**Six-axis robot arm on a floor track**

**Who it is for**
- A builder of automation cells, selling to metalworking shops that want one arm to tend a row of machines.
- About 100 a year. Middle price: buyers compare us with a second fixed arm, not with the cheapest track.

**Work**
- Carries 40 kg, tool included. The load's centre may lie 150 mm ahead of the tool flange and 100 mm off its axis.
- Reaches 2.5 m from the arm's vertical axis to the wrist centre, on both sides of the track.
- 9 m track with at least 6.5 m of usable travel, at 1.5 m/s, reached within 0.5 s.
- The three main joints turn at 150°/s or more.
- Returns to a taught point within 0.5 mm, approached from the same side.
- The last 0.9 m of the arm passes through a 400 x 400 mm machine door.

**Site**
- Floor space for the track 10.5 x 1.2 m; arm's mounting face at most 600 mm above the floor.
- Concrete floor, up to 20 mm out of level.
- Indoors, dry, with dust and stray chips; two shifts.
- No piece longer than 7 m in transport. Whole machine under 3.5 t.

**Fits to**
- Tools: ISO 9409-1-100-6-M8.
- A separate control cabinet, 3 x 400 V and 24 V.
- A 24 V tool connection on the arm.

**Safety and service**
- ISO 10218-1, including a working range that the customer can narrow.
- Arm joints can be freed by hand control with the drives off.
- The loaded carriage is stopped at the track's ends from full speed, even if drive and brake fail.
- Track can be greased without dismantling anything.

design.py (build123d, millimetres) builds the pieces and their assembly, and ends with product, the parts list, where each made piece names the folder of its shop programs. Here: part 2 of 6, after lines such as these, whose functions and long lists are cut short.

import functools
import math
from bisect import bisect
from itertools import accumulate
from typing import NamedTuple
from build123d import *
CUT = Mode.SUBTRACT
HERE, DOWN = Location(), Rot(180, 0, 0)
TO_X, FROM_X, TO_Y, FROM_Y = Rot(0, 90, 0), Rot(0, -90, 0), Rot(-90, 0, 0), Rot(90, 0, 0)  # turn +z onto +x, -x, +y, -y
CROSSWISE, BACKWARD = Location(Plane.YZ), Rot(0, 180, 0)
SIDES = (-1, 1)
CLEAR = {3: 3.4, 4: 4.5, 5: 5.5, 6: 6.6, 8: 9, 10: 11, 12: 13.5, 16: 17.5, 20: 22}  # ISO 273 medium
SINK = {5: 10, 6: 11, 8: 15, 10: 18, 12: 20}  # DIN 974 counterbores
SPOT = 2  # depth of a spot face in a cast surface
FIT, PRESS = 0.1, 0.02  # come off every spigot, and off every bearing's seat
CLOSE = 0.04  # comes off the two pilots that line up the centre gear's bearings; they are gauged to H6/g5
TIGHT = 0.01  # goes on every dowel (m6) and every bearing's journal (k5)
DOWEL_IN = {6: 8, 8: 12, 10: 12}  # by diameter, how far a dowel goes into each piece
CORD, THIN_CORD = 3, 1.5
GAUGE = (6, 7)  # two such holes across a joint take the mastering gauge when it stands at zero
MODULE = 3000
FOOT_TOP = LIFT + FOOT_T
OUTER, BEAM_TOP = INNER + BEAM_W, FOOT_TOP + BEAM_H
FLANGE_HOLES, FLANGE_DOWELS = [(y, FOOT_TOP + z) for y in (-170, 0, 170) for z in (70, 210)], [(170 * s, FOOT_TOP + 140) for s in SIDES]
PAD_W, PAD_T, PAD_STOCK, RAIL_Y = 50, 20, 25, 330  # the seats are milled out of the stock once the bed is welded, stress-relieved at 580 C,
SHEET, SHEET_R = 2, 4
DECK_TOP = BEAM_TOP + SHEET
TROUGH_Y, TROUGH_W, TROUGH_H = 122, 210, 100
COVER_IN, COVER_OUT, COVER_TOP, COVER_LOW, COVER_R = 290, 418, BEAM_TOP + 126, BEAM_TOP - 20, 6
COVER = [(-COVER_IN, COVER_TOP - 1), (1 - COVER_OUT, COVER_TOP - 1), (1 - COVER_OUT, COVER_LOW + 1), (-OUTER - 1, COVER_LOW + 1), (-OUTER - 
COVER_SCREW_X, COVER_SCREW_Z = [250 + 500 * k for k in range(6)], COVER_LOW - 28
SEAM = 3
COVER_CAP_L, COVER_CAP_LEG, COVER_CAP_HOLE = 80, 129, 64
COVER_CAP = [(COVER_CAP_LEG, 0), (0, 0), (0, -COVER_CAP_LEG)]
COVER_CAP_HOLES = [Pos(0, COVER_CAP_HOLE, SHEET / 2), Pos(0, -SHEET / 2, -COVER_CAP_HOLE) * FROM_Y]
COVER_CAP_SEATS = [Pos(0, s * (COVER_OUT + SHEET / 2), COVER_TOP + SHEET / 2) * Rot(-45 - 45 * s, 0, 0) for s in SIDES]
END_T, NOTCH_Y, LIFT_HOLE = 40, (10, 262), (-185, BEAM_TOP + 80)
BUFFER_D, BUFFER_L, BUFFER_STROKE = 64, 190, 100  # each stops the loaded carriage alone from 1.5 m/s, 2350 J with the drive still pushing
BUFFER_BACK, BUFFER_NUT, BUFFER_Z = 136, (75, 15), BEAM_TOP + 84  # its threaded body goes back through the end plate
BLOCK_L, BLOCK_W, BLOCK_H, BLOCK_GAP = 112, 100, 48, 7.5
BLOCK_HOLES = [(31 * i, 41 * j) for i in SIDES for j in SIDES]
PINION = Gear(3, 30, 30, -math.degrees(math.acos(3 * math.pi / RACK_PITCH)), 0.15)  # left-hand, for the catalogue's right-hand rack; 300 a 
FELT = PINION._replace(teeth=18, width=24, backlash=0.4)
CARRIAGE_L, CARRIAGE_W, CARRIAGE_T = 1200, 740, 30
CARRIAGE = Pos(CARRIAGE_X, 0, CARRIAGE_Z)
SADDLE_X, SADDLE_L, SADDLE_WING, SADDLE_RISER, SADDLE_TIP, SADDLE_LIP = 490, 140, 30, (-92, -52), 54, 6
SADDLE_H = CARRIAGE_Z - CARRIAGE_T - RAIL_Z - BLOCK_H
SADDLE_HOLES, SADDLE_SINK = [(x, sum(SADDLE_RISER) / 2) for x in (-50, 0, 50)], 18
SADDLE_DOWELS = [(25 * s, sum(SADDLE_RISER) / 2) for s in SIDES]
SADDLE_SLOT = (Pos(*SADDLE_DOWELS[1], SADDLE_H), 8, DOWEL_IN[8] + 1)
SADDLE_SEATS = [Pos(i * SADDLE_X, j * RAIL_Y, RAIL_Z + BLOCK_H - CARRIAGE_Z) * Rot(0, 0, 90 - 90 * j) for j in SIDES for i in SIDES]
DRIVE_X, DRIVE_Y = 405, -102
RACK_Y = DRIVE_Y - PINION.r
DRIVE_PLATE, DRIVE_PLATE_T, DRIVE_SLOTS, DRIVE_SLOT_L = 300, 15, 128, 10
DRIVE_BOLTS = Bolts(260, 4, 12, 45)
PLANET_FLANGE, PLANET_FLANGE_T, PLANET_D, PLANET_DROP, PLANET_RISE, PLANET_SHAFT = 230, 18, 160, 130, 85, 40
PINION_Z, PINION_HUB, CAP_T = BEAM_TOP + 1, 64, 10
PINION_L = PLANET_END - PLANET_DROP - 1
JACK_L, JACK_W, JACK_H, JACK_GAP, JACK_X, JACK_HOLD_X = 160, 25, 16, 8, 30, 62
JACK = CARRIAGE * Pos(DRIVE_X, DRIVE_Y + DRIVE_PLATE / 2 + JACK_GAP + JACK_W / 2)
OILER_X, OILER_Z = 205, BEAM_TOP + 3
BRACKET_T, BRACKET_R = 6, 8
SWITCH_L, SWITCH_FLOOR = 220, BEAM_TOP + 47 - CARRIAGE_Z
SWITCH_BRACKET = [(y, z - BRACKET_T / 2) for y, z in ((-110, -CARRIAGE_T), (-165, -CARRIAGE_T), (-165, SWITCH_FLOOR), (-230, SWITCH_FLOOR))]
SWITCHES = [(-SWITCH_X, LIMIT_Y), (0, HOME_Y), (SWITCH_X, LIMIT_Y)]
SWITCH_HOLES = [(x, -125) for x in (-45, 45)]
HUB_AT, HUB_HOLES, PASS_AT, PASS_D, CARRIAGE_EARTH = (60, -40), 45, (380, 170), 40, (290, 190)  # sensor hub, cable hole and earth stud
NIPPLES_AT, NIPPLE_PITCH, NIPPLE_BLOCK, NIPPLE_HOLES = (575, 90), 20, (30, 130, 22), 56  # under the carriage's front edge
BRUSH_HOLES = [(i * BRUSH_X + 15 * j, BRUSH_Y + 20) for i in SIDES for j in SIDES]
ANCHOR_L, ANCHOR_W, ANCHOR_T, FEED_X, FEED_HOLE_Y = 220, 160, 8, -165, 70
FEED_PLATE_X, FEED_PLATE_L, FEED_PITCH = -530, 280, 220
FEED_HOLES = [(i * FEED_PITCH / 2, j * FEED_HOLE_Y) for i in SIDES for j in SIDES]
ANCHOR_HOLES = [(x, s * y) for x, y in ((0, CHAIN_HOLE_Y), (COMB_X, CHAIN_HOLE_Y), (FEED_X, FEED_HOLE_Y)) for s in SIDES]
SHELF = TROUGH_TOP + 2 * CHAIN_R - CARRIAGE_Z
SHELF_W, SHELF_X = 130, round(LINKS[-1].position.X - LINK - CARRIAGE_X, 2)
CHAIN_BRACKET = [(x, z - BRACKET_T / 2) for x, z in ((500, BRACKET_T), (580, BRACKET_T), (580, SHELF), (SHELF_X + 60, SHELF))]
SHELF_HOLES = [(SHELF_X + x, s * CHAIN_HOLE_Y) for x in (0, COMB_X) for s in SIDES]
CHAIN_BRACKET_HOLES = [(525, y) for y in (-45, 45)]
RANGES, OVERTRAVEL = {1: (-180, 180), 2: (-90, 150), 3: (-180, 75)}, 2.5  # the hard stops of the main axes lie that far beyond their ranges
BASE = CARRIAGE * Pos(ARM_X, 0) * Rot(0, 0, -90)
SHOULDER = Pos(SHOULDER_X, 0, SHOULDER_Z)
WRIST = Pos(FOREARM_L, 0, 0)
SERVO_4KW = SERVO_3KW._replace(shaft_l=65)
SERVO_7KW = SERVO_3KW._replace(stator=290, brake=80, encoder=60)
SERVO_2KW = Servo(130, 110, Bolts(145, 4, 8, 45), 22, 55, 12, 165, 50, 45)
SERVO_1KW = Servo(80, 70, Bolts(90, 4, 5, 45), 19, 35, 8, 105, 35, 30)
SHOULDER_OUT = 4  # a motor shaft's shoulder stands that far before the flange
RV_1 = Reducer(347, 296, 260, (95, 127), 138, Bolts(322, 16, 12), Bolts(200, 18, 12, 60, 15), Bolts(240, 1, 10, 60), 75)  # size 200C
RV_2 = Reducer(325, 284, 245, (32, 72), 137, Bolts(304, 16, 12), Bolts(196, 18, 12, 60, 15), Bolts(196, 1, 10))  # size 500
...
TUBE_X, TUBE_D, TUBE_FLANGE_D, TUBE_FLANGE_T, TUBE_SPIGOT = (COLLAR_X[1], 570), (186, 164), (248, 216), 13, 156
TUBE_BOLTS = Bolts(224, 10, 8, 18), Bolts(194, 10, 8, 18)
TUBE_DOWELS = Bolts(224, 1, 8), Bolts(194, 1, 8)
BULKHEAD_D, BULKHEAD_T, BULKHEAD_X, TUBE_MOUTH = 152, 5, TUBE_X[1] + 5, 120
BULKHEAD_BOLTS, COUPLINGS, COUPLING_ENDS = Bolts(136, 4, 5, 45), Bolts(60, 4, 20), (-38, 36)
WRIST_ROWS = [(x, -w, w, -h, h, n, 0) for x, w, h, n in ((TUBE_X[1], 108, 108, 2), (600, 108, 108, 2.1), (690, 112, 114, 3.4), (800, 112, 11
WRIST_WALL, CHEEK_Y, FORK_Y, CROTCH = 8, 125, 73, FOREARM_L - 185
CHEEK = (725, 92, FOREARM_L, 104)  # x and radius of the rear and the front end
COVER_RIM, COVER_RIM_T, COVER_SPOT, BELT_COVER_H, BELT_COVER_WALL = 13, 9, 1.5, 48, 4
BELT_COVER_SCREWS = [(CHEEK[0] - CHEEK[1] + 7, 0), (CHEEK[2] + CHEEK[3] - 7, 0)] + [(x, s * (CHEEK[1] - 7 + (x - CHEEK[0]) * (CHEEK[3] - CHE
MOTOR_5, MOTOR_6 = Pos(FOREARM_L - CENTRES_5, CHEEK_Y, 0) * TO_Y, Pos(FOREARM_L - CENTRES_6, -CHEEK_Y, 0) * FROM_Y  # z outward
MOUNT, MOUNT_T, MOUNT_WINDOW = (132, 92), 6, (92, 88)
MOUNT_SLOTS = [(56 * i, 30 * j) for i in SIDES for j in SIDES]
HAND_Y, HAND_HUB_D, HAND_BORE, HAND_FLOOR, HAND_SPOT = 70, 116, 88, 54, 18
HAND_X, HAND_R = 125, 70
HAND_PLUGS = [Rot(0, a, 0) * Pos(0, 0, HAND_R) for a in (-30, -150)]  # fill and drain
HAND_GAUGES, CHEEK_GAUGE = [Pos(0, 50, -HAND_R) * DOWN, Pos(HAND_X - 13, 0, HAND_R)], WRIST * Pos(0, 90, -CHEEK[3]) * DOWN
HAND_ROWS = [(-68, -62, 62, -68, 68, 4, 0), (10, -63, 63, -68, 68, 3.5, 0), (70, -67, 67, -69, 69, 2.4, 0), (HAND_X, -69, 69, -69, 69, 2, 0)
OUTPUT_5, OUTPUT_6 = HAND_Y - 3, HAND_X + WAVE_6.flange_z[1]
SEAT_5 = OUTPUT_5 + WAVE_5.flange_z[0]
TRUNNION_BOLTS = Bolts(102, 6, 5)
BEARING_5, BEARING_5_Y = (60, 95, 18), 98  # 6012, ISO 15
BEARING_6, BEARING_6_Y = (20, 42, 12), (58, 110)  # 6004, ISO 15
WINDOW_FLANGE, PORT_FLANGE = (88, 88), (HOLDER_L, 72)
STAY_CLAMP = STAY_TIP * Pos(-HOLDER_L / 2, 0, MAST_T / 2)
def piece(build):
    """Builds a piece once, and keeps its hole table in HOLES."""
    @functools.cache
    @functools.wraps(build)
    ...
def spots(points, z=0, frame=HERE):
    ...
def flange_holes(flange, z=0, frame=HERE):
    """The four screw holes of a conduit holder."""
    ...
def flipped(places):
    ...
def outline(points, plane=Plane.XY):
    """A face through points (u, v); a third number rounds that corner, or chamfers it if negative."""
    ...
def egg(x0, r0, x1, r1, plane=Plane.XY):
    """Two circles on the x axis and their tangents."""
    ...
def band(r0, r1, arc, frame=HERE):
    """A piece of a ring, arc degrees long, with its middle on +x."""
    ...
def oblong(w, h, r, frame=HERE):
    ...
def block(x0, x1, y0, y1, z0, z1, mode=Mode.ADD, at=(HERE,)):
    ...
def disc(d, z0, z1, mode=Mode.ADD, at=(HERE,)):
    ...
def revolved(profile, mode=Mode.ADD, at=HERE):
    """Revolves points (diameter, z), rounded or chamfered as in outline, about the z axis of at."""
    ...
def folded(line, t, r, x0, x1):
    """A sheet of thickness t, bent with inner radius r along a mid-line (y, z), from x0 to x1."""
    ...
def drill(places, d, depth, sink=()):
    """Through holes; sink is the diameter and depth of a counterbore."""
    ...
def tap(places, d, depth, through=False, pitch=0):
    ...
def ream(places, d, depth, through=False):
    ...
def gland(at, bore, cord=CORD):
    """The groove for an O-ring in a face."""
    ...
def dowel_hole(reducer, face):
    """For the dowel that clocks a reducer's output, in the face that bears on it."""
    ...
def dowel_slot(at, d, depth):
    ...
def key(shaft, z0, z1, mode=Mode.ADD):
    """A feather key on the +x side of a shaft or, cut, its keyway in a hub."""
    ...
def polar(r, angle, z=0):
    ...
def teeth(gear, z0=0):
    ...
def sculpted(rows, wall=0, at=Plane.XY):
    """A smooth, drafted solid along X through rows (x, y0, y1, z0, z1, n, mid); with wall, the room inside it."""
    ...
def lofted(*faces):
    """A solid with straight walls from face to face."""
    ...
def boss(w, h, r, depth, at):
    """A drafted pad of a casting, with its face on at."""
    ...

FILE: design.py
@piece
def make_side_cover():
    with BuildPart() as part:
        folded(COVER, SHEET, COVER_R, SEAM, MODULE - SEAM)
        drill([Pos(x, -OUTER - SHEET, COVER_SCREW_Z) * FROM_Y for x in COVER_SCREW_X], 7, SHEET)
    return part.part


@piece
def make_cover_cap():
    """Laps over the end of a side cover and the end plate."""
    with BuildPart() as part:
        folded(COVER_CAP, SHEET, COVER_R + SHEET, END_T / 2 - COVER_CAP_L, END_T / 2)
        drill(COVER_CAP_HOLES, CLEAR[6], SHEET)
    return part.part


@piece
def make_end_plate():
    """Follows the section of bed and covers; the notch lets the chain's loop out."""
    side = [(OUTER, FOOT_TOP), (OUTER, COVER_LOW - 20), (COVER_OUT, COVER_LOW + 10, 10), (COVER_OUT, COVER_TOP, 10)]
    notch = [(NOTCH_Y[1], COVER_TOP, 4), (NOTCH_Y[1], DECK_TOP, 8), (NOTCH_Y[0], DECK_TOP, 8), (NOTCH_Y[0], COVER_TOP, 4)]
    with BuildPart() as part:
        extrude(outline(side + notch + [(-y, *rest) for y, *rest in side[::-1]]), END_T)
        tap(spots(FLANGE_HOLES, END_T), 16, END_T, True)
        drill(spots([LIFT_HOLE], END_T), 25, END_T)
        tap(spots([(s * RAIL_Y, BUFFER_Z) for s in SIDES], END_T), BUFFER_D, END_T, True, 2)
        tap([Pos(0, 0, END_T / 2) * CROSSWISE.inverse() * seat * at * Pos(0, 0, -SHEET) for seat in COVER_CAP_SEATS for at in COVER_CAP_HOLES], 6, 12)
    return part.part


@piece
def make_chain_anchor():
    with BuildPart() as part:
        extrude(oblong(ANCHOR_L, ANCHOR_W, 5, Pos(25 - ANCHOR_L / 2, 0)), ANCHOR_T)
        tap(spots(ANCHOR_HOLES, ANCHOR_T), 6, ANCHOR_T, True)
    return part.part


@piece
def make_feed_plate():
    with BuildPart() as part:
        extrude(oblong(FEED_PLATE_L, ANCHOR_W, 5), ANCHOR_T)
        tap(spots(FEED_HOLES, ANCHOR_T), 6, ANCHOR_T, True)
    return part.part


# ================================================================ carriage
@piece
def make_carriage_plate():
    """Both faces are flat within 0.04, and the four saddles' seats lie in one plane within 0.02. The seats of saddles, base and drive plate stay free of paint."""
    arm, under = CARRIAGE.inverse() * BASE, -CARRIAGE_T
    with BuildPart() as part:
        extrude(oblong(CARRIAGE_L, CARRIAGE_W, 8), under)
        drill([Pos(DRIVE_X, DRIVE_Y)], PLANET_D + 24, CARRIAGE_T)
        drill([Pos(*PASS_AT)], PASS_D, CARRIAGE_T)
        tap(LUG_BOLTS.at(0, arm), 20, CARRIAGE_T, True)
        ream(BASE_DOWELS.at(0, arm), BASE_DOWELS.d, 19)
        tap([Pos(DRIVE_X + i * DRIVE_SLOTS, DRIVE_Y + j * DRIVE_SLOTS) for i in SIDES for j in SIDES], 12, CARRIAGE_T, True)
        tap([CARRIAGE.inverse() * JACK * Pos(s * JACK_HOLD_X, 0) for s in SIDES] + spots(CHAIN_BRACKET_HOLES, 0, Pos(0, TROUGH_Y)), 8, 18)
        tap(flipped([at for seat in SADDLE_SEATS for at in spots(SADDLE_HOLES, SADDLE_H, seat)]), 12, 19)
        ream(flipped([at for seat in SADDLE_SEATS for at in spots(SADDLE_DOWELS, SADDLE_H, seat)]), 8, DOWEL_IN[8])
        tap(flipped([Pos(NIPPLES_AT[0], NIPPLES_AT[1] + s * NIPPLE_HOLES, under) for s in SIDES]), 6, 14)
        drill([Pos(OILER_X, RACK_Y + FELT.r)], CLEAR[10], CARRIAGE_T)
        tap(flipped(spots([*SWITCH_HOLES, *BRUSH_HOLES, CARRIAGE_EARTH], under) + [Pos(HUB_AT[0] + s * HUB_HOLES, HUB_AT[1], under) for s in SIDES]), 6, 14)
    return part.part


@piece
def make_saddle():
    """Reaches from the carriage plate under the cover to a guide block, whose reference side bears on its lip."""
    (y0, y1), y2, lip = SADDLE_RISER, SADDLE_TIP, -BLOCK_W / 2
    with BuildPart() as part:
        extrude(outline([(y0, -SADDLE_LIP), (lip, -SADDLE_LIP), (lip, 0), (y2, 0), (y2, SADDLE_WING), (y1, SADDLE_WING), (y1, SADDLE_H), (y0, SADDLE_H)], Plane.YZ), SADDLE_L / 2, both=True)
        drill(spots(BLOCK_HOLES, SADDLE_WING), CLEAR[10], SADDLE_WING, (SINK[10], 11))
        drill(flipped(spots(SADDLE_HOLES, -SADDLE_LIP)), CLEAR[12], SADDLE_H + SADDLE_LIP, (SINK[12], SADDLE_SINK + SADDLE_LIP))
        ream(spots(SADDLE_DOWELS[:1], SADDLE_H), 8, DOWEL_IN[8] + 1)
        dowel_slot(*SADDLE_SLOT)
    return part.part


@piece
def make_drive_plate():
    """Slides in its slots toward the rack, to set the backlash."""
    with BuildPart() as part:
        with BuildSketch():
            RectangleRounded(DRIVE_PLATE, DRIVE_PLATE, 6)
            with GridLocations(2 * DRIVE_SLOTS, 2 * DRIVE_SLOTS, 2, 2):
                SlotOverall(CLEAR[12] + DRIVE_SLOT_L / 2, CLEAR[12], 90, mode=CUT)
            Circle(PLANET_D / 2, mode=CUT)
        extrude(amount=-DRIVE_PLATE_T)
        tap(DRIVE_BOLTS.at(), 12, DRIVE_PLATE_T, True)
    return part.part


@piece
def make_jack_block():
    with BuildPart() as part:
        block(-JACK_L / 2, JACK_L / 2, -JACK_W / 2, JACK_W / 2, 0, JACK_H)
        drill([Pos(s * JACK_HOLD_X, 0, JACK_H) for s in SIDES], CLEAR[8], JACK_H)
        tap([Pos(s * JACK_X, JACK_W / 2, JACK_H / 2) * TO_Y for s in SIDES], 8, JACK_W, True)
    return part.part


def gear_blank(gear, bore, hub, length):
    """The turned profile under the teeth."""
    return [(bore, 0, -0.5), (gear.tip, 0), (gear.tip, gear.width), (hub, gear.width), (hub, length, -1), (bore, length, -0.5)]


def set_screw_at(hub, z):
    return Pos(hub / 2, 0, z) * TO_X


@piece
def make_gear(gear, bore, hub, length, screw=0):
    """A hardened gear, keyed to its shaft; a cap draws it against the shaft's shoulder, or a set screw bears on the key."""
    with BuildPart() as part:
        teeth(gear)  # the flanks stay as hobbed and hardened, for want of a gear grinder
        revolved([(0, gear.width), (hub, gear.width), (hub, length, -1), (0, length)])
        revolved([(0, 0), (bore + 1, 0), (bore, 0.5), (bore, length - 0.5), (bore + 1, length), (0, length)], CUT)
        key(bore, 0, length, CUT)
        if screw:
            tap([set_screw_at(hub, (gear.width + length) / 2)], screw, (hub - bore) / 2, True)
    return part.part


TRACK_PINION = (PINION, PLANET_SHAFT, PINION_HUB, PINION_L)
TURRET_PINION = (PINION_1, SERVO_4KW.shaft, 54, DRUM_TOP - SHOULDER_OUT - GEAR_1_Z + 2)
FOREARM_PINION = (PINION_4, SERVO_1KW.shaft, 40, SMALL_HUB_L)
FOREARM_GEAR = (GEAR_4, HOLLOW_4, 84, GEAR_4_L, 6)
# Caps, with z = 0 on the end of their hub; their screws' heads lie SUNK under the outer face
PINION_CAP = ((13.5, 0), (54, 0, -0.5), (54, -CAP_T, -1), (27.5, -CAP_T), (13.5, 7 - CAP_T))
TURRET_CAP_T, TURRET_CAP_IN, SHAFT_CAP_T, SUNK = 3, 11, 5, 0.3
TURRET_CAP = ((13.5, TURRET_CAP_IN), (SERVO_4KW.shaft - FIT, TURRET_CAP_IN, -0.5), (SERVO_4KW.shaft - FIT, 0), (48, 0), (48, -TURRET_CAP_T, -0.5), (27.5, -TURRET_CAP_T), (13.5, 7 - TURRET_CAP_T))
SHAFT_CAP = ((6.6, 0), (28, 0, -0.5), (28, -SHAFT_CAP_T, -0.5), (14, -SHAFT_CAP_T), (6.6, 3.7 - SHAFT_CAP_T))


@piece
def make_cap(profile):
    with BuildPart() as part:
        revolved(profile)
    return part.part


@piece
def make_switch_bracket():
    with BuildPart() as part:
        folded(SWITCH_BRACKET, BRACKET_T, BRACKET_R, -SWITCH_L / 2, SWITCH_L / 2)
        drill(spots(SWITCH_HOLES, -CARRIAGE_T), 7, BRACKET_T)
        tap(spots(SWITCHES, SWITCH_FLOOR), 12, BRACKET_T, True, 1)
    return part.part


@piece
def make_chain_bracket():
    """Its y lies along the track."""
    with BuildPart() as part:
        folded(CHAIN_BRACKET, BRACKET_T, BRACKET_R, -SHELF_W / 2, SHELF_W / 2)
        drill([Pos(y, x, BRACKET_T) for x, y in CHAIN_BRACKET_HOLES], CLEAR[8], BRACKET_T)
        tap([Pos(y, x, SHELF) for x, y in SHELF_HOLES], 6, BRACKET_T, True)
    return part.part


# ================================================================ base
@functools.cache
def base_casting():
    """Outer body and cored room."""
    rim, (web0, web1) = BASE_TOP_D - 2 * BASE_WALL, WEB_Z
    lugs = [lofted(oblong(2 * LUG_REACH, LUG_W, 30, at), oblong(2 * LUG_REACH - 4, LUG_W - 4, 28, at * Pos(0, 0, LUG_H - 3))) for at in (Rot(0, 0, 45), Rot(0, 0, 135))]
    with BuildPart() as body:
        revolved([(0, 0), (BASE_D, 0), (BASE_D - 8, 120), (BASE_TOP_D, BASE_H, 4), (rim, BASE_H, 4), (rim - 6, web1 - 8, 8), (WEB_D + 6, web1 - 8, 4), (WEB_D, web1), (0, web1)])
        add(lugs)
        for at in LUG_BOLTS.at():
            revolved([(0, 0), (64, 0), (58, LUG_H + SPOT), (0, LUG_H + SPOT)], at=at)
        neck = outline([(-NECK_W / 2 - 5, 0), (NECK_W / 2 + 5, 0), (NECK_W / 2, NECK_H), (-NECK_W / 2, NECK_H)], Plane.YZ.offset(NECK_X))
        add(Solid.extrude(neck, (-150 - NECK_X, 0, 0)).cut(Solid.make_cylinder(rim / 2 + 2, BASE_H)))
        boss(*PAWL_BLOCK, 4, 8, PAWL_SEAT)
    with BuildPart() as room:
        wall = 2 * BASE_WALL
        revolved([(0, 0), (BASE_MOUTH, 0), (BASE_MOUTH + 2, BASE_SOLE, 4), (BASE_D - wall - 2, BASE_SOLE + 6, 8), (BASE_D - wall - 8, 120), (BASE_D - wall - 22, web0 + 8, 20), (WEB_D, web0 - SPOT), (0, web0 - SPOT)])
        extrude(oblong(NECK_W - 2 * BASE_WALL, NECK_H - 30, 12, Pos(NECK_X + 22, 0, NECK_H / 2) * TO_X * Rot(0, 0, 90)), -NECK_X - 22 - BASE_D / 2 + 14)
        extrude(oblong(NECK_W - 2 * BASE_WALL, web0 - 34, 12, Pos(-BASE_D / 2, 0, web0 / 2 + 11) * TO_X * Rot(0, 0, 90)), 70)
        disc(HARNESS_D - 6, -30, 0, at=[BOX * Pos(ENTRY_X, 0)])
    return body.part, room.part


BASE_BORE = [(0, WEB_Z[0] - SPOT), (WEB_BORE, WEB_Z[0] - SPOT), (WEB_BORE, WEB_Z[1] + RV_SPIGOT_H - SEAL_1[2]), (SEAL_1[1], WEB_Z[1] + RV_SPIGOT_H - SEAL_1[2]), (SEAL_1[1], WEB_Z[1] + RV_SPIGOT_H - 1), (SEAL_1[1] + 2, WEB_Z[1] + RV_SPIGOT_H), (0, WEB_Z[1] + RV_SPIGOT_H)]


def spigot(k, at):
    """Centres and seals the output of reducer k."""
    revolved([(0, 0), (RV_SPIGOT - FIT, 0), (RV_SPIGOT - FIT, RV_SPIGOT_H, -1), (0, RV_SPIGOT_H)], at=at)
    gland(at * Pos(0, 0, RV_SPIGOT_H), SPIGOT_RINGS[k])


@piece
def make_base():
    body, room = base_casting()
    with BuildPart() as part:
        add(body)
        add(room, mode=CUT)
        spigot(1, Pos(0, 0, WEB_Z[1]))
        revolved(BASE_BORE, CUT)
        drill(flipped(RV_1.output_bolts.at(WEB_Z[0] - SPOT)), CLEAR[12], WEB_Z[1] - WEB_Z[0] + SPOT, (SINK[12], SPOT))
        drill(LUG_BOLTS.at(LUG_H + SPOT), CLEAR[20], LUG_H + SPOT, (40, SPOT))
        ream(flipped(BASE_DOWELS.at()[:1]), BASE_DOWELS.d, BASE_DOWEL_DEPTH)
        dowel_slot(*BASE_SLOT)
        bore(HARNESS_D, -30, 0, BOX * Pos(ENTRY_X, 0))
        tap(spots([*BOX_SCREWS, (BOX_EARTH_X, 0)], 0, BOX), 6, 14)
        tap(spots(PAWL_BLOCK_HOLES, 0, PAWL_SEAT), 12, 23, True)
        dowel_hole(RV_1, Pos(0, 0, WEB_Z[1]))
        gland(DRAIN * Pos(0, 0, WEB_Z[1]), DRAIN_RING)
        tap([DRAIN_IN], 12, WEB_Z[1] - WEB_Z[0] + SPOT, True, 1.5)
        tap([DRAIN_OUT], 16, BASE_WALL + 4, True, 1.5)
        ream([BASE_BUSH], BUSH[1], BASE_WALL + 6, True)
    return part.part


@piece
def make_pawl_block():
    """Carries the stop pawl of axis 1, and the two pins that it comes to rest on."""
    with BuildPart() as part:
        extrude(oblong(*PAWL_BLOCK, 0), PAWL_BLOCK_H)
        drill(spots(PAWL_BLOCK_HOLES, PAWL_BLOCK_H), CLEAR[12], PAWL_BLOCK_H, (SINK[12], PAWL_SINK))
        tap([PAWL_PIVOT], 12, 22)
        ream(PAWL_PINS, PAWL_PIN, PAWL_PIN_L - PAWL_T)
    return part.part


@piece
def make_stop_pawl():
    with BuildPart() as part:
        with BuildSketch() as sketch:
            Circle(PAWL_HUB / 2)
            add(oblong(PAWL_L, PAWL_W, 4, Pos(PAWL_L / 2, 0)))
            fillet(sketch.vertices().sort_by_distance((PAWL_HUB / 2, 0))[:2], 6)
        extrude(amount=PAWL_T - 2 * PAWL_GROUND)
        ream([Pos(0, 0, PAWL_T - PAWL_GROUND)], PAWL_BORE, PAWL_T, True)
    return part.part


@piece
def make_connector_box():
    with BuildPart() as part:
        with BuildSketch(Plane.XY.offset(BOX_FLOOR)):
            RectangleRounded(BOX_W, BOX_H, BOX_R)
            RectangleRounded(BOX_W - 2 * BOX_WALL, BOX_H - 2 * BOX_WALL, BOX_R - BOX_WALL, mode=CUT)
        extrude(amount=PILLAR_L - GASKET_GAP)
        extrude(oblong(*INSERT, POWER_SOCKET), -BOX_WALL, mode=CUT)
        tap(spots(INSERT_HOLES, 0, POWER_SOCKET), 4, BOX_WALL, True)
        tap([SIGNAL_SOCKET], 32, BOX_WALL, True, 1.5)
    return part.part


@piece
def make_box_back():
    """Welded to the box; four pillars hold it on the base, and the lid stops on them."""
    with BuildPart() as part:
        with BuildSketch():
            RectangleRounded(BOX_W, BOX_H, BOX_R)
            RectangleRounded(*BACK_OPENING, BOX_R, mode=CUT)
        extrude(amount=BACK_T)
        drill(spots(BOX_SCREWS, BACK_T), CLEAR[6], BACK_T)
        tap([Pos(BOX_BOND_X, 0, BACK_T)], 6, BACK_T, True)
    return part.part


@piece
def make_box_gasket():
    """One at each end of the box; its ears go round the washers or pillars that limit its squeeze."""
    with BuildPart() as part:
        with BuildSketch():
            RectangleRounded(BOX_W, BOX_H, BOX_R)
            RectangleRounded(BOX_W - 2 * BOX_WALL, BOX_H - 2 * GASKET_EAR, BOX_R - BOX_WALL, mode=CUT)
            RectangleRounded(BOX_W - 2 * GASKET_EAR, BOX_H - 2 * BOX_WALL, BOX_R - BOX_WALL, mode=CUT)
        extrude(amount=GASKET_T)
        drill(spots(BOX_SCREWS, GASKET_T), BOX_WASHER[1], GASKET_T)
    return part.part


@piece
def make_connector_lid():
    with BuildPart() as part:
        extrude(oblong(BOX_W, BOX_H, BOX_R), LID_T)
        drill(spots(BOX_SCREWS, LID_T), CLEAR[6], LID_T)
        drill(spots(BOARD_HOLES, LID_T, Pos(BOARD_X, 0)), CLEAR[3], LID_T)
        tap(spots(BUTTONS, LID_T), 16, LID_T, True, 1)
        tap([Pos(BOX_BOND_X, 0) * DOWN], 6, LID_T, True)
    return part.part

@piece
def make_board():
    """Carries the encoders' backup cell, and the fuse and diodes of the brake release."""
    with BuildPart() as part:
        extrude(oblong(BOARD_L, BOARD_W, 0), BOARD_T)
        drill(spots(BOARD_HOLES, BOARD_T), 3.2, BOARD_T)
        drill(spots(CELL_PEGS, BOARD_T), 2.65, BOARD_T)
    return part.part


# ================================================================ turret
@piece
def make_slew_ring():
    """Joins the turret to the case of reducer 1, and centres one on the other; its ear meets the stop pawl."""
    with BuildPart() as part:
        revolved([(RV_1.body, 0, -1), (REGISTER_BORE, 0), (REGISTER_BORE, REGISTER_H), (REGISTER_D - CLOSE, REGISTER_H, -1), (REGISTER_D - CLOSE, 0), (RING_D, 0), (RING_D, -RING_T), (RV_1.body, -RING_T)])
        extrude(outline([(RING_D / 2 - 5, -EAR_W / 2), (EAR_R, -EAR_W / 2, 3), (EAR_R, EAR_W / 2, 3), (RING_D / 2 - 5, EAR_W / 2)]), RING_T, dir=(0, 0, -1))
        fillet(part.edges().filter_by(Axis.Z).sort_by_distance((RING_D / 2, 0, -RING_T / 2))[:2], 8)
        gland(HERE, SOLE_RING)
        tap(RV_1.case_bolts.at(), 12, 16)
        tap(RING_BOLTS.at() + DOG_HOLES.at(), 12, RING_T, True)
        ream(RING_DOWEL.at(), RING_DOWEL.d, 17)
        ream([RING_BUSH], BUSH[1], BUSH[2] + 1)
    return part.part


@functools.cache
def turret_casting():
    """Outer body, and the cored rooms of drum, neck and barrel."""
    axis, (y0, y1), skirt = SHOULDER * TO_Y, BARREL_Y, RING_TOP + SKIRT_T
    with BuildPart() as body:
        revolved([(0, skirt), (DRUM_D, skirt), (DRUM_D, DRUM_TOP + 12), (0, DRUM_TOP + 12)])
        extrude(outline([(-RING_D / 2, RING_TOP), (RING_D / 2, RING_TOP), (RING_D / 2, DRUM_TOP + 1), (0, DRUM_TOP + 7), (-RING_D / 2, DRUM_TOP + 1)], Plane.YZ), RING_D, both=True, mode=Mode.INTERSECT)
        extrude(outline([(-RING_D / 2, RING_TOP), (RING_D / 2, RING_TOP), (RING_D / 2, skirt + 1), (0, skirt + SKIRT_RISE), (-RING_D / 2, skirt + 1)], Plane.YZ), RING_D, both=True)
        disc(RING_D, RING_TOP, DRUM_TOP + 12, Mode.INTERSECT)
        add(sculpted(NECK, at=NECK_AT))
        revolved([(0, y0), (BARREL_D - 6, y0, 3), (BARREL_D, 0), (BARREL_D - 5, y1 - 3, 38), (266, y1 - 3), (262, y1), (0, y1)], at=axis)
    with BuildPart() as drum:
        inside = DRUM_D - 2 * DRUM_WALL
        revolved([(0, RING_TOP), (inside, RING_TOP), (inside - 4, DRUM_ROOF, 14), (0, DRUM_ROOF)])
    with BuildPart() as neck:
        add(sculpted(NECK, NECK_WALL, NECK_AT))
        block(0, 500, -200, 200, 0, DRUM_TOP + 2, CUT)
        disc(BARREL_D - 2, -200, 200, CUT, [axis])
        disc(NECK_WINDOW[1], 30, 110, at=[Pos(0, 0, NECK_WINDOW[0]) * TO_X])
    with BuildPart() as barrel:
        inside, mouth, waist = BARREL_D - 2 * BARREL_WALL, RV_2.flange + 6, RV_2.body - 8
        revolved([(0, y0), (mouth, y0), (mouth, SEAT_2 - 3), (waist, SEAT_2 - 3), (waist, SEAT_2 + 32), (inside, SEAT_2 + 46, 8), (inside - 5, y1 - BARREL_END, 24), (0, y1 - BARREL_END)], at=axis)
    return body.part, drum.part, neck.part, barrel.part


def bore(d, z0, z1, at):
    """A bored seat from z0 to its mouth at z1, with a lead-in."""
    lead = math.copysign(1, z1 - z0)
    revolved([(0, z0), (d, z0), (d, z1 - lead), (d + 2, z1), (0, z1)], CUT, at)


TURRET_SPOTS = [(MOTOR_1, 252), (Pos(0, 0, DRUM_TOP), 96), (Pos(MAST_X - 28, HOSE_RING_AT[1], DRUM_TOP), 84), (OUTLET_1, 134), (Pos(STAY_X, STAY_Y - 28, DRUM_TOP), 112)]  # spot faces


@piece
def make_turret():
    body, *rooms = turret_casting()
    axis, back = SHOULDER * TO_Y, SHOULDER * FROM_Y
    with BuildPart() as part:
        add(body)
        add(rooms, mode=CUT)
        for at, d in TURRET_SPOTS:
            disc(d, 0, 12, CUT, [at])
        bore(SERVO_4KW.pilot, DRUM_ROOF - DRUM_TOP, 0, MOTOR_1)
        bore(GUARD_D, DRUM_ROOF, DRUM_TOP, HERE)
        bore(REGISTER_D, RING_TOP + REGISTER_H + 1, RING_TOP, HERE)
        disc(RV_2.flange + 5, SEAT_2 - 4, SEAT_2, CUT, [axis])
        bore(RV_2.body, SEAT_2 + 40, SEAT_2, axis)
        bore(SERVO_7KW.pilot, BARREL_Y[1] - BARREL_END, BARREL_Y[1], axis)
        gland(MOTOR_1, MOTOR_RINGS[1])
        gland(axis * Pos(0, 0, BARREL_Y[1]), MOTOR_RINGS[2])
        drill(RING_BOLTS.at(RING_TOP + SKIRT_T + SKIRT_RISE), CLEAR[12], SKIRT_T + SKIRT_RISE, (SINK[12], SKIRT_RISE))
        ream(flipped(RING_DOWEL.at(RING_TOP)), RING_DOWEL.d, SKIRT_T + SKIRT_RISE, True)
        tap(SERVO_4KW.bolts.at(0, MOTOR_1) + SERVO_7KW.bolts.at(BARREL_Y[1], axis), 12, 15)
        tap(RV_2.case_bolts.at(-SEAT_2, back), 12, 23)
        tap(spots(MAST_HOLES, DRUM_TOP) + [OUTLET_1 * Pos(s * OUTLET_HOLES, 0) for s in SIDES], 6, 14)
        tap(spots(STAY_HOLES, DRUM_TOP), 8, 17)
        tap(TURRET_PLUGS, 16, BARREL_WALL + 2, True, 1.5)
        ream([TURRET_GAUGE], *GAUGE)
    return part.part


GUARD_JOURNAL, GUARD_END = BEARING_1_Z - DRUM_TOP, WEB_Z[1] - 20 - DRUM_TOP
GUARD_1 = [(HARNESS_D, 4, -1.5), (82, 4, -0.5), (82, 0), (GUARD_D + 0.09, 0), (GUARD_D + 0.09, -24), (GUARD_D - 1, -26), (GUARD_D - 1, GUARD_JOURNAL + BEARING_1[2] + FLOAT), (BEARING_1[0] + TIGHT, GUARD_JOURNAL + BEARING_1[2] + FLOAT), (BEARING_1[0] + TIGHT, GUARD_JOURNAL - 1), (SEAL_1[0] - 0.1, GUARD_JOURNAL - 2), (SEAL_1[0] - 0.1, GUARD_END, -1.5), (HARNESS_D, GUARD_END, -1)]
GUARD_4 = [(37, 3, -1), (54, 3, -0.5), (54, 0), (SEAL_4[0] + 0.06, 0), (SEAL_4[0] + 0.06, -16), (SEAL_4[0] - 0.04, -16.2), (SEAL_4[0] - 0.04, ELBOW_X[1] - 8 - COLLAR_X[1] - 4, -1), (37, ELBOW_X[1] - 8 - COLLAR_X[1] - 4, -1)]


@piece
def make_turret_guard():
    """Leads the harness through reducer 1, and carries the lip seal's track."""
    with BuildPart() as part:
        revolved(GUARD_1)
    return part.part


@piece
def make_ring_mast():
    """Its y points forward."""
    with BuildPart() as part:
        folded(MAST, MAST_T, MAST_R, -MAST_W / 2, MAST_W / 2)
        drill([Pos(y - HOSE_RING_AT[1], x, DRUM_TOP + MAST_T) for x, y in MAST_HOLES], CLEAR[6], MAST_T)
    return part.part


@piece
def make_harness_stay():
    """Holds the fixed end of the shoulder's conduit close behind the barrel, inside all that the lower arm's holder sweeps."""
    with BuildPart() as part:
        folded(STAY, MAST_T, MAST_R, STAY_X - STAY_W / 2, STAY_X + STAY_W / 2)
        extrude(Face(Wire.make_polygon(STAY_LEG)), MAST_T / 2, both=True)
        drill(spots(STAY_HOLES, DRUM_TOP + MAST_T), CLEAR[8], MAST_T)
        tap(flange_holes(PORT_FLANGE, 0, STAY_CLAMP), 6, MAST_T, True)
    return part.part


@piece
def make_hose_ring():
    with BuildPart() as part:
        disc(HOSE_RING_D, 0, HOSE_RING_H)
        disc(HOSE_RING_D - 2 * HOSE_RING_WALL, 0, HOSE_RING_H, CUT)
    return part.part


# ================================================================ lower arm
def arm_plan(z, inset):
    """The arm's outline at height z: both hubs, and the sides that run into them on a tangent."""
    inset += ARM_DRAFT * abs(z - ARM_MID)
    rim = lambda hub, s: Vector(hub[0], 0) + polar(hub[1] - inset, s * math.radians(90 - hub[2]), z)
    ends = [Edge.make_three_point_arc(rim(hub, 1), (hub[0] + way * (hub[1] - inset), 0, z), rim(hub, -1)) for hub, way in zip(HUBS, SIDES)]
    sides = [Edge.make_spline([rim(HUBS[0], s), *[Vector(x, s * (w - inset), z) for x, w in ARM_SIDE], rim(HUBS[1], s)], [polar(1, -s * math.radians(lean)) for *_, lean in HUBS]) for s in SIDES]
    return Face(Wire(ends + sides))


def arm_skin(wall=0):
    """The bowed beam, which thins toward each end; with wall, the room inside it."""
    with BuildPart() as skin:
        add(lofted(*[arm_plan(z, wall) for z in (0, ARM_MID, ARM_TOP)]))
        with BuildSketch(Plane.XZ.offset(-200)):
            with BuildLine():
                outer, inner = Spline([(x, z - wall) for x, z in ARM_OUTER]), Spline([(x, z + wall) for x, z in ARM_INNER])
                Line(outer @ 0, inner @ 0)
                Line(outer @ 1, inner @ 1)
            make_face()
        extrude(amount=400, dir=(0, -1, 0), mode=Mode.INTERSECT)
        for way, r in zip((1, -1), ARM_EDGES):
            fillet([edge for edge in skin.edges() if all(way * (corner.Z - ARM_MID) > 1 for corner in edge.vertices())], r - wall)
    return skin.part


def arm_recess(x, z, floor, mouth, tail, tip, grow=0):
    """The drop-shaped dish in which a reducer's screws sit."""
    way = math.copysign(1, tail)
    return lofted(egg(x, floor + grow, x + way * floor * 0.6, floor * 0.5 + grow, Plane.XY.offset(z - grow)), egg(x, mouth + grow, x + tail, tip + grow, Plane.XY.offset(ARM_TOP)))


def stop_lug(sector, low, high):
    """On a hub's face; it fills what the joint's range and its stop sector leave of the circle."""
    (r0, r1), arc = sector.radii, 360 - (high - low) - 2 * OVERTRAVEL - sector.arc
    middle = turned(sector.angle + 270 + sector.way * (low + high) / 2)
    return lofted(band(r0 + 2, r1 - 1, arc, middle * Pos(0, 0, -HUB_LAND - 1)), band(r0 + 2.6, r1 - 1.6, arc - 0.5, middle * Pos(0, 0, sector.lug)))


def arm_rib(wall=0):
    """With wall, the room inside it."""
    (x0, y0), (x1, y1) = ARM_RIB
    layer = lambda z, less: outline([(x0 - 20 + less, y0 - 50), (x0 + less, y0 - less), (x1 - less, y1 - less), (x1 + 20 - less, y1 - 50)], Plane.XY.offset(z))
    return lofted(*[layer(z, wall + abs(z - ARM_MID) / 30) for z in (ARM_RIB_Z[0] + wall, ARM_MID, ARM_RIB_Z[1] - wall)])


@functools.cache
def lower_arm_casting():
    outside, inside = arm_skin(), arm_skin(ARM_WALL)
    with BuildPart() as body:
        add(outside)
        for (x, r, _), (k, sector) in zip(HUBS, SECTORS.items()):
            revolved([(0, 0), (HUB_FACES[k], 0), (HUB_FACES[k] + 4, HUB_LAND), (2 * r - 6, HUB_LAND), (2 * r - 3, ARM_MID - 2), (0, ARM_MID - 2)], at=Pos(x, 0))
            add(Pos(x, 0) * DOWN * stop_lug(sector, *RANGES[k]))
        boss(*ARM_PAD, ARM_PAD[0] / 2 - 1, 29, Pos(ARM_PAD_X, 0, ARM_PAD_Z))
        add(arm_rib())
        for at in ARM_WINDOWS:
            boss(*[size + 4 for size in WINDOW_FLANGE], 10, 30, at)
        add([arm_recess(*recess) for recess in RECESSES], mode=CUT)
    with BuildPart() as room:
        add(inside)
        add(arm_rib(ARM_WALL))
        block(*ARM_ROOM_X, -200, 200, 0, ARM_TOP, Mode.INTERSECT)
        for x, r, _ in HUBS:
            disc(2 * r + 4 * ARM_WALL, 0, ARM_TOP, CUT, [Pos(x, 0)])
        add([arm_recess(*recess, ARM_WALL + 3) for recess in RECESSES], mode=CUT)
        disc(WINDOW_D, -40, 0, at=ARM_WINDOWS)
        revolved([(0, 0), (20, 0), (26, -24), (0, -24)], CUT, ARM_EARTH)
    return body.part, room.part


@piece
def make_lower_arm():
    body, room = lower_arm_casting()
    with BuildPart() as part:
        add(body)
        add(room, mode=CUT)
        for (x, z, *_), k, reducer in zip(RECESSES, (2, 3), (RV_2, RV_3)):
            (d0, d1), seat = WASHER_RINGS[k], z - SPOT
            spigot(k, Pos(x, 0) * DOWN)
            dowel_hole(reducer, Pos(x, 0) * DOWN)
            revolved([(d0 - 2, seat), (d1 + 2, seat), (d1 + 2, z), (d0 - 2, z)], CUT, Pos(x, 0))
            drill(reducer.output_bolts.at(seat, Pos(x, 0)), CLEAR[reducer.output_bolts.d], seat)
        tap([ARM_EARTH], 6, 11)
        tap([at for window in ARM_WINDOWS for at in flange_holes(WINDOW_FLANGE, 0, window)], 6, 22, True)
        tap([Pos(ARM_PAD_X, s * ARM_PAD_HOLES, ARM_PAD_Z) for s in SIDES], 8, 8)
        ream(ARM_GAUGES, *GAUGE)
    return part.part


@piece
def make_washer_ring(k):
    bolts = CYCLOIDS[k].output_bolts
    with BuildPart() as part:
        disc(WASHER_RINGS[k][1], 0, WASHER_RING_T)
        disc(WASHER_RINGS[k][0], 0, WASHER_RING_T, CUT)
        drill(bolts.at(WASHER_RING_T), CLEAR[bolts.d], WASHER_RING_T)
    return part.part


def sector_gap(sector):
    """Half the width of the channel that takes the screws' heads."""
    return round(sum(sector.radii) / 2 * math.sin(math.radians(sector.arc / 2 - SECTOR_HORN)))


@piece
def make_stop_sector(sector):
    bolts, gap = sector.reducer.case_bolts, sector_gap(sector)
    with BuildPart() as part:
        extrude(band(*sector.radii, sector.arc), sector.height, dir=(0, 0, 1))
        block(0, bolts.pcd, -gap, gap, SECTOR_SOLE, sector.height, CUT)
        drill([bolts.at(SECTOR_SOLE, turned(-sector.angle))[n] for n in sector.screws], CLEAR[bolts.d], SECTOR_SOLE)
    return part.part


# ================================================================ elbow
def elbow_section(x, inset=0, side=0):
    """The elbow box across axis 4; side moves its right wall further in."""
    w, (z0, z1), r = ELBOW_W / 2 - inset, ELBOW_H, max(ELBOW_R - inset, 10)
    return outline([(side - w, z0 + inset, r), (0, z0 + inset - 3), (w, z0 + inset, r), (w, z1 - inset, r), (0, z1 - inset + 3), (side - w, z1 - inset, r)], Plane.YZ.offset(x))


def across(points, x):
    """Places (y, z) on a face across axis 4 that looks forward."""
    return [Pos(x, y, z) * TO_X for y, z in points]


@functools.cache
def elbow_casting():
    """Outer body, and the cored rooms of the box and of reducer 3."""
    (x0, x1), axis = ELBOW_X, AXIS_3 * TO_Y
    web = lambda y, less: outline([(-158 + less, -60), (x1 - 6 - less, -60), (x1 - 6 - less, -190), (-120 + less, -190)], Plane.XZ.offset(-y))
    sill = ELBOW_PORT.position.Z - PORT_FLANGE[1] / 2 - 3
    port = lambda y, less: outline([(x0, -60), (-120, -60), (-120, sill + less), (x0, sill + less)], Plane.XZ.offset(-y))
    with BuildPart() as body:
        extrude(elbow_section(x0), x1 - x0, dir=(1, 0, 0))
        add(lofted(web(SEAT_3 + 6, 3), web(0, 0), web(MOTOR_3_Y - 6, 3)))
        revolved([(0, SEAT_3), (BARREL_3_D - 6, SEAT_3), (BARREL_3_D, 0), (BARREL_3_D - 5, MOTOR_3_Y - 3, 20), (194, MOTOR_3_Y - 3), (190, MOTOR_3_Y), (0, MOTOR_3_Y)], at=axis)
        for x in ELBOW_PADS:
            extrude(oblong(*PAD, PAD_R, Pos(x, 0, ELBOW_H[1] - 2)), 10)
        add(lofted(*[port(y, abs(y) / 30) for y in (-PORT_FLANGE[0] / 2 - 3, 0, PORT_FLANGE[0] / 2 + 3)]))
        boss(*ENTRY, 5, ELBOW_ENTRY)
        mouth = Pos(SIDE_RECESS_AT[0], -ELBOW_W / 2, SIDE_RECESS_AT[1]) * FROM_Y
        add(lofted(oblong(*SIDE_RECESS, 20, mouth), oblong(*[size - 12 for size in SIDE_RECESS], 14, mouth * Pos(0, 0, -SIDE_RECESS_DEPTH))), mode=CUT)
    with BuildPart() as box:
        extrude(outline([(-146, -55), (x1 - 20, -55), (x1 - 20, -135, 8), (-123, -135, 8)], Plane.XZ.offset(-SEAT_3 - 20)), MOTOR_3_Y - SEAT_3 - 40, dir=(0, 1, 0))
        disc(BARREL_3_D, SEAT_3, MOTOR_3_Y, CUT, [axis])
        extrude(elbow_section(x0 + ELBOW_RIM, ELBOW_WALL + 2, SIDE_RECESS_DEPTH), x1 - x0 - 2 * ELBOW_RIM, dir=(1, 0, 0))
        extrude(oblong(ELBOW_W - 64, ELBOW_H[1] - ELBOW_H[0] - 32, 20, Location(Plane.YZ.offset(x0)) * Pos(0, sum(ELBOW_H) / 2)), x1 - x0)
        disc(ELBOW_PORT_D, -50, 0, at=[ELBOW_PORT])
    with BuildPart() as barrel:
        revolved([(0, SEAT_3), (RV_3.body - 6, SEAT_3), (RV_3.body - 6, SEAT_3 + 34), (RV_3.body + 22, SEAT_3 + 48, 8), (RV_3.body + 22, MOTOR_3_Y - BARREL_3_END, 14), (0, MOTOR_3_Y - BARREL_3_END)], at=axis)
    return body.part, box.part, barrel.part


@piece
def make_elbow():
    body, *rooms = elbow_casting()
    axis, (x0, x1) = AXIS_3 * TO_Y, ELBOW_X
    with BuildPart() as part:
        add(body)
        add(rooms, mode=CUT)
        bore(RV_3.body, SEAT_3 + 40, SEAT_3, axis)
        bore(SERVO_2KW.pilot, MOTOR_3_Y - BARREL_3_END, MOTOR_3_Y, axis)
        gland(axis * Pos(0, 0, MOTOR_3_Y), MOTOR_RINGS[3])
        tap(RV_3.case_bolts.at(-SEAT_3, AXIS_3 * FROM_Y), 10, 23)
        tap(SERVO_2KW.bolts.at(MOTOR_3_Y, axis), 8, 15)
        tap(flipped(across(REAR_SCREWS, x0)), 6, 13)
        tap(across(CASE_4_SHORT + CASE_4_LONG, x1), 8, ELBOW_RIM + 4)
        ream(across(CASE_4_DOWELS, x1), 8, 13)
        tap([Pos(x, 22 * s, ELBOW_H[1] + 8) for x in ELBOW_PADS for s in SIDES], 8, 8)
        tap([OUTLET_3 * Pos(s * OUTLET_HOLES, 0) for s in SIDES], 6, ELBOW_WALL + 2, True)
        drill([OUTLET_3], 20, ELBOW_WALL + 2)
        tap([VALVE, ELBOW_PLUG], 16, 17, True, 1.5)
        tap(flange_holes(PORT_FLANGE, 0, ELBOW_PORT), 6, 11)
        extrude(oblong(*ENTRY_CUT, ELBOW_ENTRY), -ENTRY_WALL, mode=CUT)
        tap(spots(ENTRY_HOLES, 0, ELBOW_ENTRY), 4, ENTRY_WALL, True)
        ream([ELBOW_GAUGE], *GAUGE)
    return part.part


@piece
def make_elbow_cover():
    with BuildPart() as part:
        extrude(elbow_section(0), REAR_T, dir=(1, 0, 0))
        drill(across(REAR_SCREWS, REAR_T), CLEAR[6], REAR_T)
    return part.part


@piece
def make_motor_plate():
    """Carries motor 4, and shuts the gear case from the elbow box. The film of flange sealant on its faces and on reducer 4 is left out"""
    motor = Pos(0, 0, MOTOR_4_Z) * FROM_X
    with BuildPart() as part:
        extrude(elbow_section(0), PLATE_4_T, dir=(1, 0, 0))
        disc(CASE_4_D, 0, PLATE_4_T, at=[TO_X])
        bore(SERVO_1KW.pilot, -PLATE_4_T, 0, motor)
        bore(SEAL_4[1], -SEAL_4[2], 0, FROM_X)
        disc(SEAL_4[0] + 4, 0, PLATE_4_T, CUT, [TO_X])
        gland(motor, MOTOR_4_RING, THIN_CORD)
        tap(SERVO_1KW.bolts.at(0, motor), 5, 7.5)
        tap(across(CASE_4_LOW, PLATE_4_T), 8, PLATE_4_T, True)
        drill(flipped(across(CASE_4_SHORT + CASE_4_LONG, 0)), CLEAR[8], PLATE_4_T)
        ream(flipped(across(CASE_4_DOWELS, 0)), 8, PLATE_4_T, True)
    return part.part


@functools.cache
def gear_case_casting():
    """Along axis 4, from the motor plate's face."""
    length, seat, lobe = CASE_4_END - CASE_4_X, SEAT_4 - CASE_4_X, Pos(0, 0, LOBE_Z) * TO_X
    with BuildPart() as body:
        add(lofted(elbow_section(0), elbow_section(CASE_4_FLANGE, 0.4)))
        revolved([(0, 0), (CASE_4_D, 0), (CASE_4_D - 6, length), (0, length)], at=TO_X)
        revolved([(0, 0), (114, 0), (110, 44, 12), (64, 48), (58, seat, 10), (0, seat)], at=lobe)
    with BuildPart() as room:
        revolved([(0, 0), (CASE_4_D - 22, 0), (CASE_4_D - 26, seat - 22, 10), (0, seat - 22)], at=TO_X)
        for at in across(CASE_4_LONG + CASE_4_LOW, 0):
            revolved([(0, 0), (32, 0), (36, seat), (0, seat)], CUT, at)
        revolved([(0, 0), (96, 0), (94, 34, 8), (0, 34)], at=lobe)
        revolved([(0, seat + 3), (RV_4.flange + 4, seat + 3), (RV_4.flange + 6, length), (0, length)], at=TO_X)
    return body.part, room.part


@piece
def make_gear_case():
    body, room = gear_case_casting()
    length, seat = CASE_4_END - CASE_4_X, SEAT_4 - CASE_4_X
    with BuildPart() as part:
        add(body)
        add(room, mode=CUT)
        disc(RV_4.flange + 3, seat, seat + 4, CUT, [TO_X])
        bore(RV_4.body, seat - 22, seat, TO_X)
        tap(RV_4.case_bolts.at(seat, TO_X), 6, 17)
        drill(across(CASE_4_SHORT, CASE_4_FLANGE), CLEAR[8], CASE_4_FLANGE)
        drill(across(CASE_4_LONG + CASE_4_LOW, length), CLEAR[8], length, CASE_4_SINK)
        tap(CASE_4_PLUGS, 16, 14, True, 1.5)
        ream([CASE_4_GAUGE], *GAUGE)
        ream(across(CASE_4_DOWELS, CASE_4_FLANGE), 8, CASE_4_FLANGE, True)
    return part.part


# ================================================================ forearm; turned pieces lie along their z
COLLAR = [(RV_4.output, COLLAR_X[0], -1), (COLLAR_D, COLLAR_X[0], -2), (COLLAR_D, COLLAR_X[1], -2), (COLLAR_SPIGOT - FIT, COLLAR_X[1]), (COLLAR_SPIGOT - FIT, COLLAR_X[1] + 4, -1), (SEAL_4[0], COLLAR_X[1] + 4, -1), (SEAL_4[0], OUTPUT_4, -0.5), (RV_4.output, OUTPUT_4)]
TUBE_REAR, TUBE_FRONT = TUBE_X[0] + TUBE_FLANGE_T, TUBE_X[1] - TUBE_FLANGE_T
TUBE_SKIN = [(TUBE_D[0] + 14, TUBE_REAR), (TUBE_D[0] + 14, TUBE_REAR + 4), (TUBE_D[0], TUBE_REAR + 14), (TUBE_D[1], TUBE_FRONT - 14), (TUBE_D[1] + 10, TUBE_FRONT - 4), (TUBE_D[1] + 10, TUBE_FRONT)]
TUBE_CORE = [(TUBE_MOUTH, BULKHEAD_X), (TUBE_MOUTH, TUBE_FRONT + 2), (TUBE_D[1] - 22, TUBE_FRONT - 10), (TUBE_D[1] - 16, TUBE_FRONT - 30), (TUBE_D[0] - 18, TUBE_REAR + 24), (COLLAR_SPIGOT - 6, TUBE_REAR + 6), (COLLAR_SPIGOT - 6, TUBE_X[0] + 6)]
TUBE = [(COLLAR_SPIGOT, TUBE_X[0], -1), (TUBE_FLANGE_D[0], TUBE_X[0], -1), (TUBE_FLANGE_D[0], TUBE_REAR), *TUBE_SKIN, (TUBE_FLANGE_D[1], TUBE_FRONT), (TUBE_FLANGE_D[1], TUBE_X[1], -1), (TUBE_SPIGOT - FIT, TUBE_X[1]), (TUBE_SPIGOT - FIT, BULKHEAD_X, -1), *TUBE_CORE, (COLLAR_SPIGOT, TUBE_X[0] + 6)]


@piece
def make_collar():
    """Joins the forearm tube to the output of reducer 4."""
    with BuildPart() as part:
        revolved(COLLAR)
        drill(RV_4.output_bolts.at(COLLAR_X[1] + 4), CLEAR[8], COLLAR_X[1] + 4 - OUTPUT_4)
        tap(TUBE_BOLTS[0].at(COLLAR_X[1]), 8, COLLAR_X[1] - COLLAR_X[0], True)
        ream(TUBE_DOWELS[0].at(COLLAR_X[1]), 8, 13)
        ream(RV_4.dowel.at(0, Pos(0, 0, OUTPUT_4) * BACKWARD), RV_4.dowel.d, COLLAR_X[1] + 4 - OUTPUT_4, True)
        ream([Pos(0, COLLAR_D / 2, COLLAR_GAUGE_X) * TO_Y], *GAUGE)
    return part.part


@piece
def make_forearm_guard():
    """Leads the wrist's cables through reducer 4."""
    with BuildPart() as part:
        revolved(GUARD_4)
    return part.part


@piece
def make_forearm_tube():
    with BuildPart() as part:
        revolved(TUBE)
        drill(flipped(TUBE_BOLTS[0].at(TUBE_X[0])) + TUBE_BOLTS[1].at(TUBE_X[1]), CLEAR[8], TUBE_FLANGE_T)
        ream(flipped(TUBE_DOWELS[0].at(TUBE_X[0])) + TUBE_DOWELS[1].at(TUBE_X[1]), 8, TUBE_FLANGE_T, True)
        tap(BULKHEAD_BOLTS.at(BULKHEAD_X), 5, 11)
    return part.part


@piece
def make_bulkhead():
    """Holds the ends of the cables that twist with axis 4; the finished wrist's leads plug into it."""
    with BuildPart() as part:
        disc(BULKHEAD_D, 0, BULKHEAD_T)
        drill(BULKHEAD_BOLTS.at(BULKHEAD_T), CLEAR[5], BULKHEAD_T)
        tap(COUPLINGS.at(BULKHEAD_T), COUPLINGS.d, BULKHEAD_T, True, 1)
    return part.part


# ================================================================ wrist
def cheek(y, inset=0):
    """The outline of the wrist's side faces and belt covers."""
    x0, r0, x1, r1 = CHEEK
    return egg(x0, r0 - inset, x1, r1 - inset, Plane.XZ.offset(-y))


WRIST_SIDES = [WRIST * TO_Y, WRIST * FROM_Y]  # on axis 5, z outward
WRIST_PAD_X = 812


@functools.cache
def wrist_casting():
    with BuildPart() as body:
        extrude(cheek(-CHEEK_Y), 2 * CHEEK_Y, dir=(0, 1, 0))
        add(sculpted(WRIST_ROWS))
        add(lofted(*[oblong(PAD[0] + grow, PAD[1] + grow, PAD_R, Pos(WRIST_PAD_X, 0, z)) for z, grow in ((109, 2), (122, 0))]))
    with BuildPart() as room:
        add(sculpted(WRIST_ROWS, WRIST_WALL + 1))
        block(TUBE_X[1] + 25, CROTCH - WRIST_WALL, -200, 200, -200, 200, Mode.INTERSECT)
        disc(TUBE_SPIGOT - 6, TUBE_X[1], TUBE_X[1] + 30, at=[TO_X])
        for at in (MOTOR_5, MOTOR_6):
            extrude(oblong(*MOUNT_WINDOW, 8, at), -40)
    with BuildPart() as fork:
        extrude(oblong(400, 2 * FORK_Y, 14, Pos(CROTCH + 200, 0)), 130, both=True)
    return body.part, room.part, fork.part

@piece
def make_wrist_housing():
    body, *rooms = wrist_casting()
    with BuildPart() as part:
        add(body)
        add(rooms, mode=CUT)
        bore(TUBE_SPIGOT, BULKHEAD_X + BULKHEAD_T + 2, TUBE_X[1], TO_X)
        tap(flipped(TUBE_BOLTS[1].at(TUBE_X[1], TO_X)), 8, 19)
        ream(flipped(TUBE_DOWELS[1].at(TUBE_X[1], TO_X)), 8, 13)
        for side, motor, turn in zip(WRIST_SIDES, (MOTOR_5, MOTOR_6), (TO_Y, FROM_Y)):
            disc(WAVE_5.flange + 3, SEAT_5, CHEEK_Y, CUT, [side])
            bore(WAVE_5.body, FORK_Y, SEAT_5, side)
            tap(WAVE_5.case_bolts.at(SEAT_5, side), 6, 18)
            tap(spots(MOUNT_SLOTS, 0, motor) + spots(BELT_COVER_SCREWS, CHEEK_Y, turn), 5, 14)
        tap([Pos(WRIST_PAD_X, 22 * s, 122) for s in SIDES], 8, 8)
        ream([CHEEK_GAUGE], *GAUGE)
    return part.part


@functools.cache
def belt_cover_casting():
    """Its rim lies on z = 0."""
    x0, r0, x1, r1 = CHEEK
    level = lambda z, inset: egg(x0, r0 - inset, x1, r1 - inset, Plane.XY.offset(z))
    with BuildPart() as body:
        add(lofted(level(0, COVER_RIM - 1), level(BELT_COVER_H, COVER_RIM + 1)))
        fillet(body.faces().sort_by(Axis.Z)[-1].edges(), 12)
        add(lofted(level(0, 0), level(COVER_RIM_T, 0.3)))
    with BuildPart() as room:
        add(lofted(level(0, COVER_RIM - 1 + BELT_COVER_WALL), level(BELT_COVER_H - BELT_COVER_WALL, COVER_RIM + 1 + BELT_COVER_WALL)))
        fillet(room.faces().sort_by(Axis.Z)[-1].edges(), 8)
    return body.part, room.part


@piece
def make_belt_cover():
    body, room = belt_cover_casting()
    with BuildPart() as part:
        add(body)
        add(room, mode=CUT)
        drill(spots(BELT_COVER_SCREWS, COVER_RIM_T), CLEAR[5], COVER_RIM_T, (SINK[5], COVER_SPOT))
    return part.part


@piece
def make_motor_mount():
    """Slides in its slots to tension the belt."""
    with BuildPart() as part:
        with BuildSketch():
            RectangleRounded(*MOUNT, 10)
            with Locations(*MOUNT_SLOTS):
                SlotOverall(9, CLEAR[5], mode=CUT)
            Circle(SERVO_1KW.pilot / 2, mode=CUT)
        extrude(amount=MOUNT_T)
        tap(SERVO_1KW.bolts.at(MOUNT_T), 5, MOUNT_T, True)
    return part.part


@functools.cache
def hand_casting():
    _, *rest = HAND_ROWS[0]
    with BuildPart() as body:
        add(sculpted([(-12, *rest), *HAND_ROWS[1:]]))
        revolved([(0, -HAND_Y), (HAND_HUB_D, -HAND_Y), (HAND_HUB_D, -65), (2 * HAND_R, -65, 8), (2 * HAND_R, 65, 8), (HAND_HUB_D, 65), (HAND_HUB_D, HAND_Y), (0, HAND_Y)], at=TO_Y)
    with BuildPart() as room:
        revolved([(0, -HAND_Y), (HAND_BORE - 6, -HAND_Y), (HAND_BORE - 6, -46), (112, -40, 6), (112, HAND_FLOOR - SPOT, 10), (0, HAND_FLOOR - SPOT)], at=TO_Y)
        revolved([(0, 0), (84, 0), (104, 70), (104, HAND_X), (0, HAND_X)], at=TO_X)
    return body.part, room.part


@piece
def make_hand():
    """The tilting body: it holds the mitre gears in their grease, and reducer 6."""
    body, room = hand_casting()
    with BuildPart() as part:
        add(body)
        add(room, mode=CUT)
        bore(HAND_BORE, 40, HAND_Y, FROM_Y)
        bore(WAVE_5.output, OUTPUT_5, HAND_Y, TO_Y)
        bore(WAVE_6.body, HAND_X - 26, HAND_X, TO_X)
        gland(TO_Y * Pos(0, 0, OUTPUT_5), HAND_RING)
        drill(flipped(WAVE_5.output_bolts.at(HAND_FLOOR - SPOT, TO_Y)), CLEAR[8], OUTPUT_5 - HAND_FLOOR + SPOT, (HAND_SPOT, SPOT))
        dowel_hole(WAVE_5, TO_Y * Pos(0, 0, OUTPUT_5))
        tap(HAND_PLUGS, 16, 16, True, 1.5)
        ream(HAND_GAUGES, *GAUGE)
        tap(TRUNNION_BOLTS.at(HAND_Y, FROM_Y), 5, 14)
        tap(WAVE_6.case_bolts.at(HAND_X, TO_X), 5, 13)
    return part.part


B6_IN, B6_OUT = BEARING_6_Y[0] + BEARING_6[2], BEARING_6_Y[1] + BEARING_6[2]
B5_SEAT, B6_SEAT = BEARING_5[1] - PRESS, BEARING_6[1] - PRESS
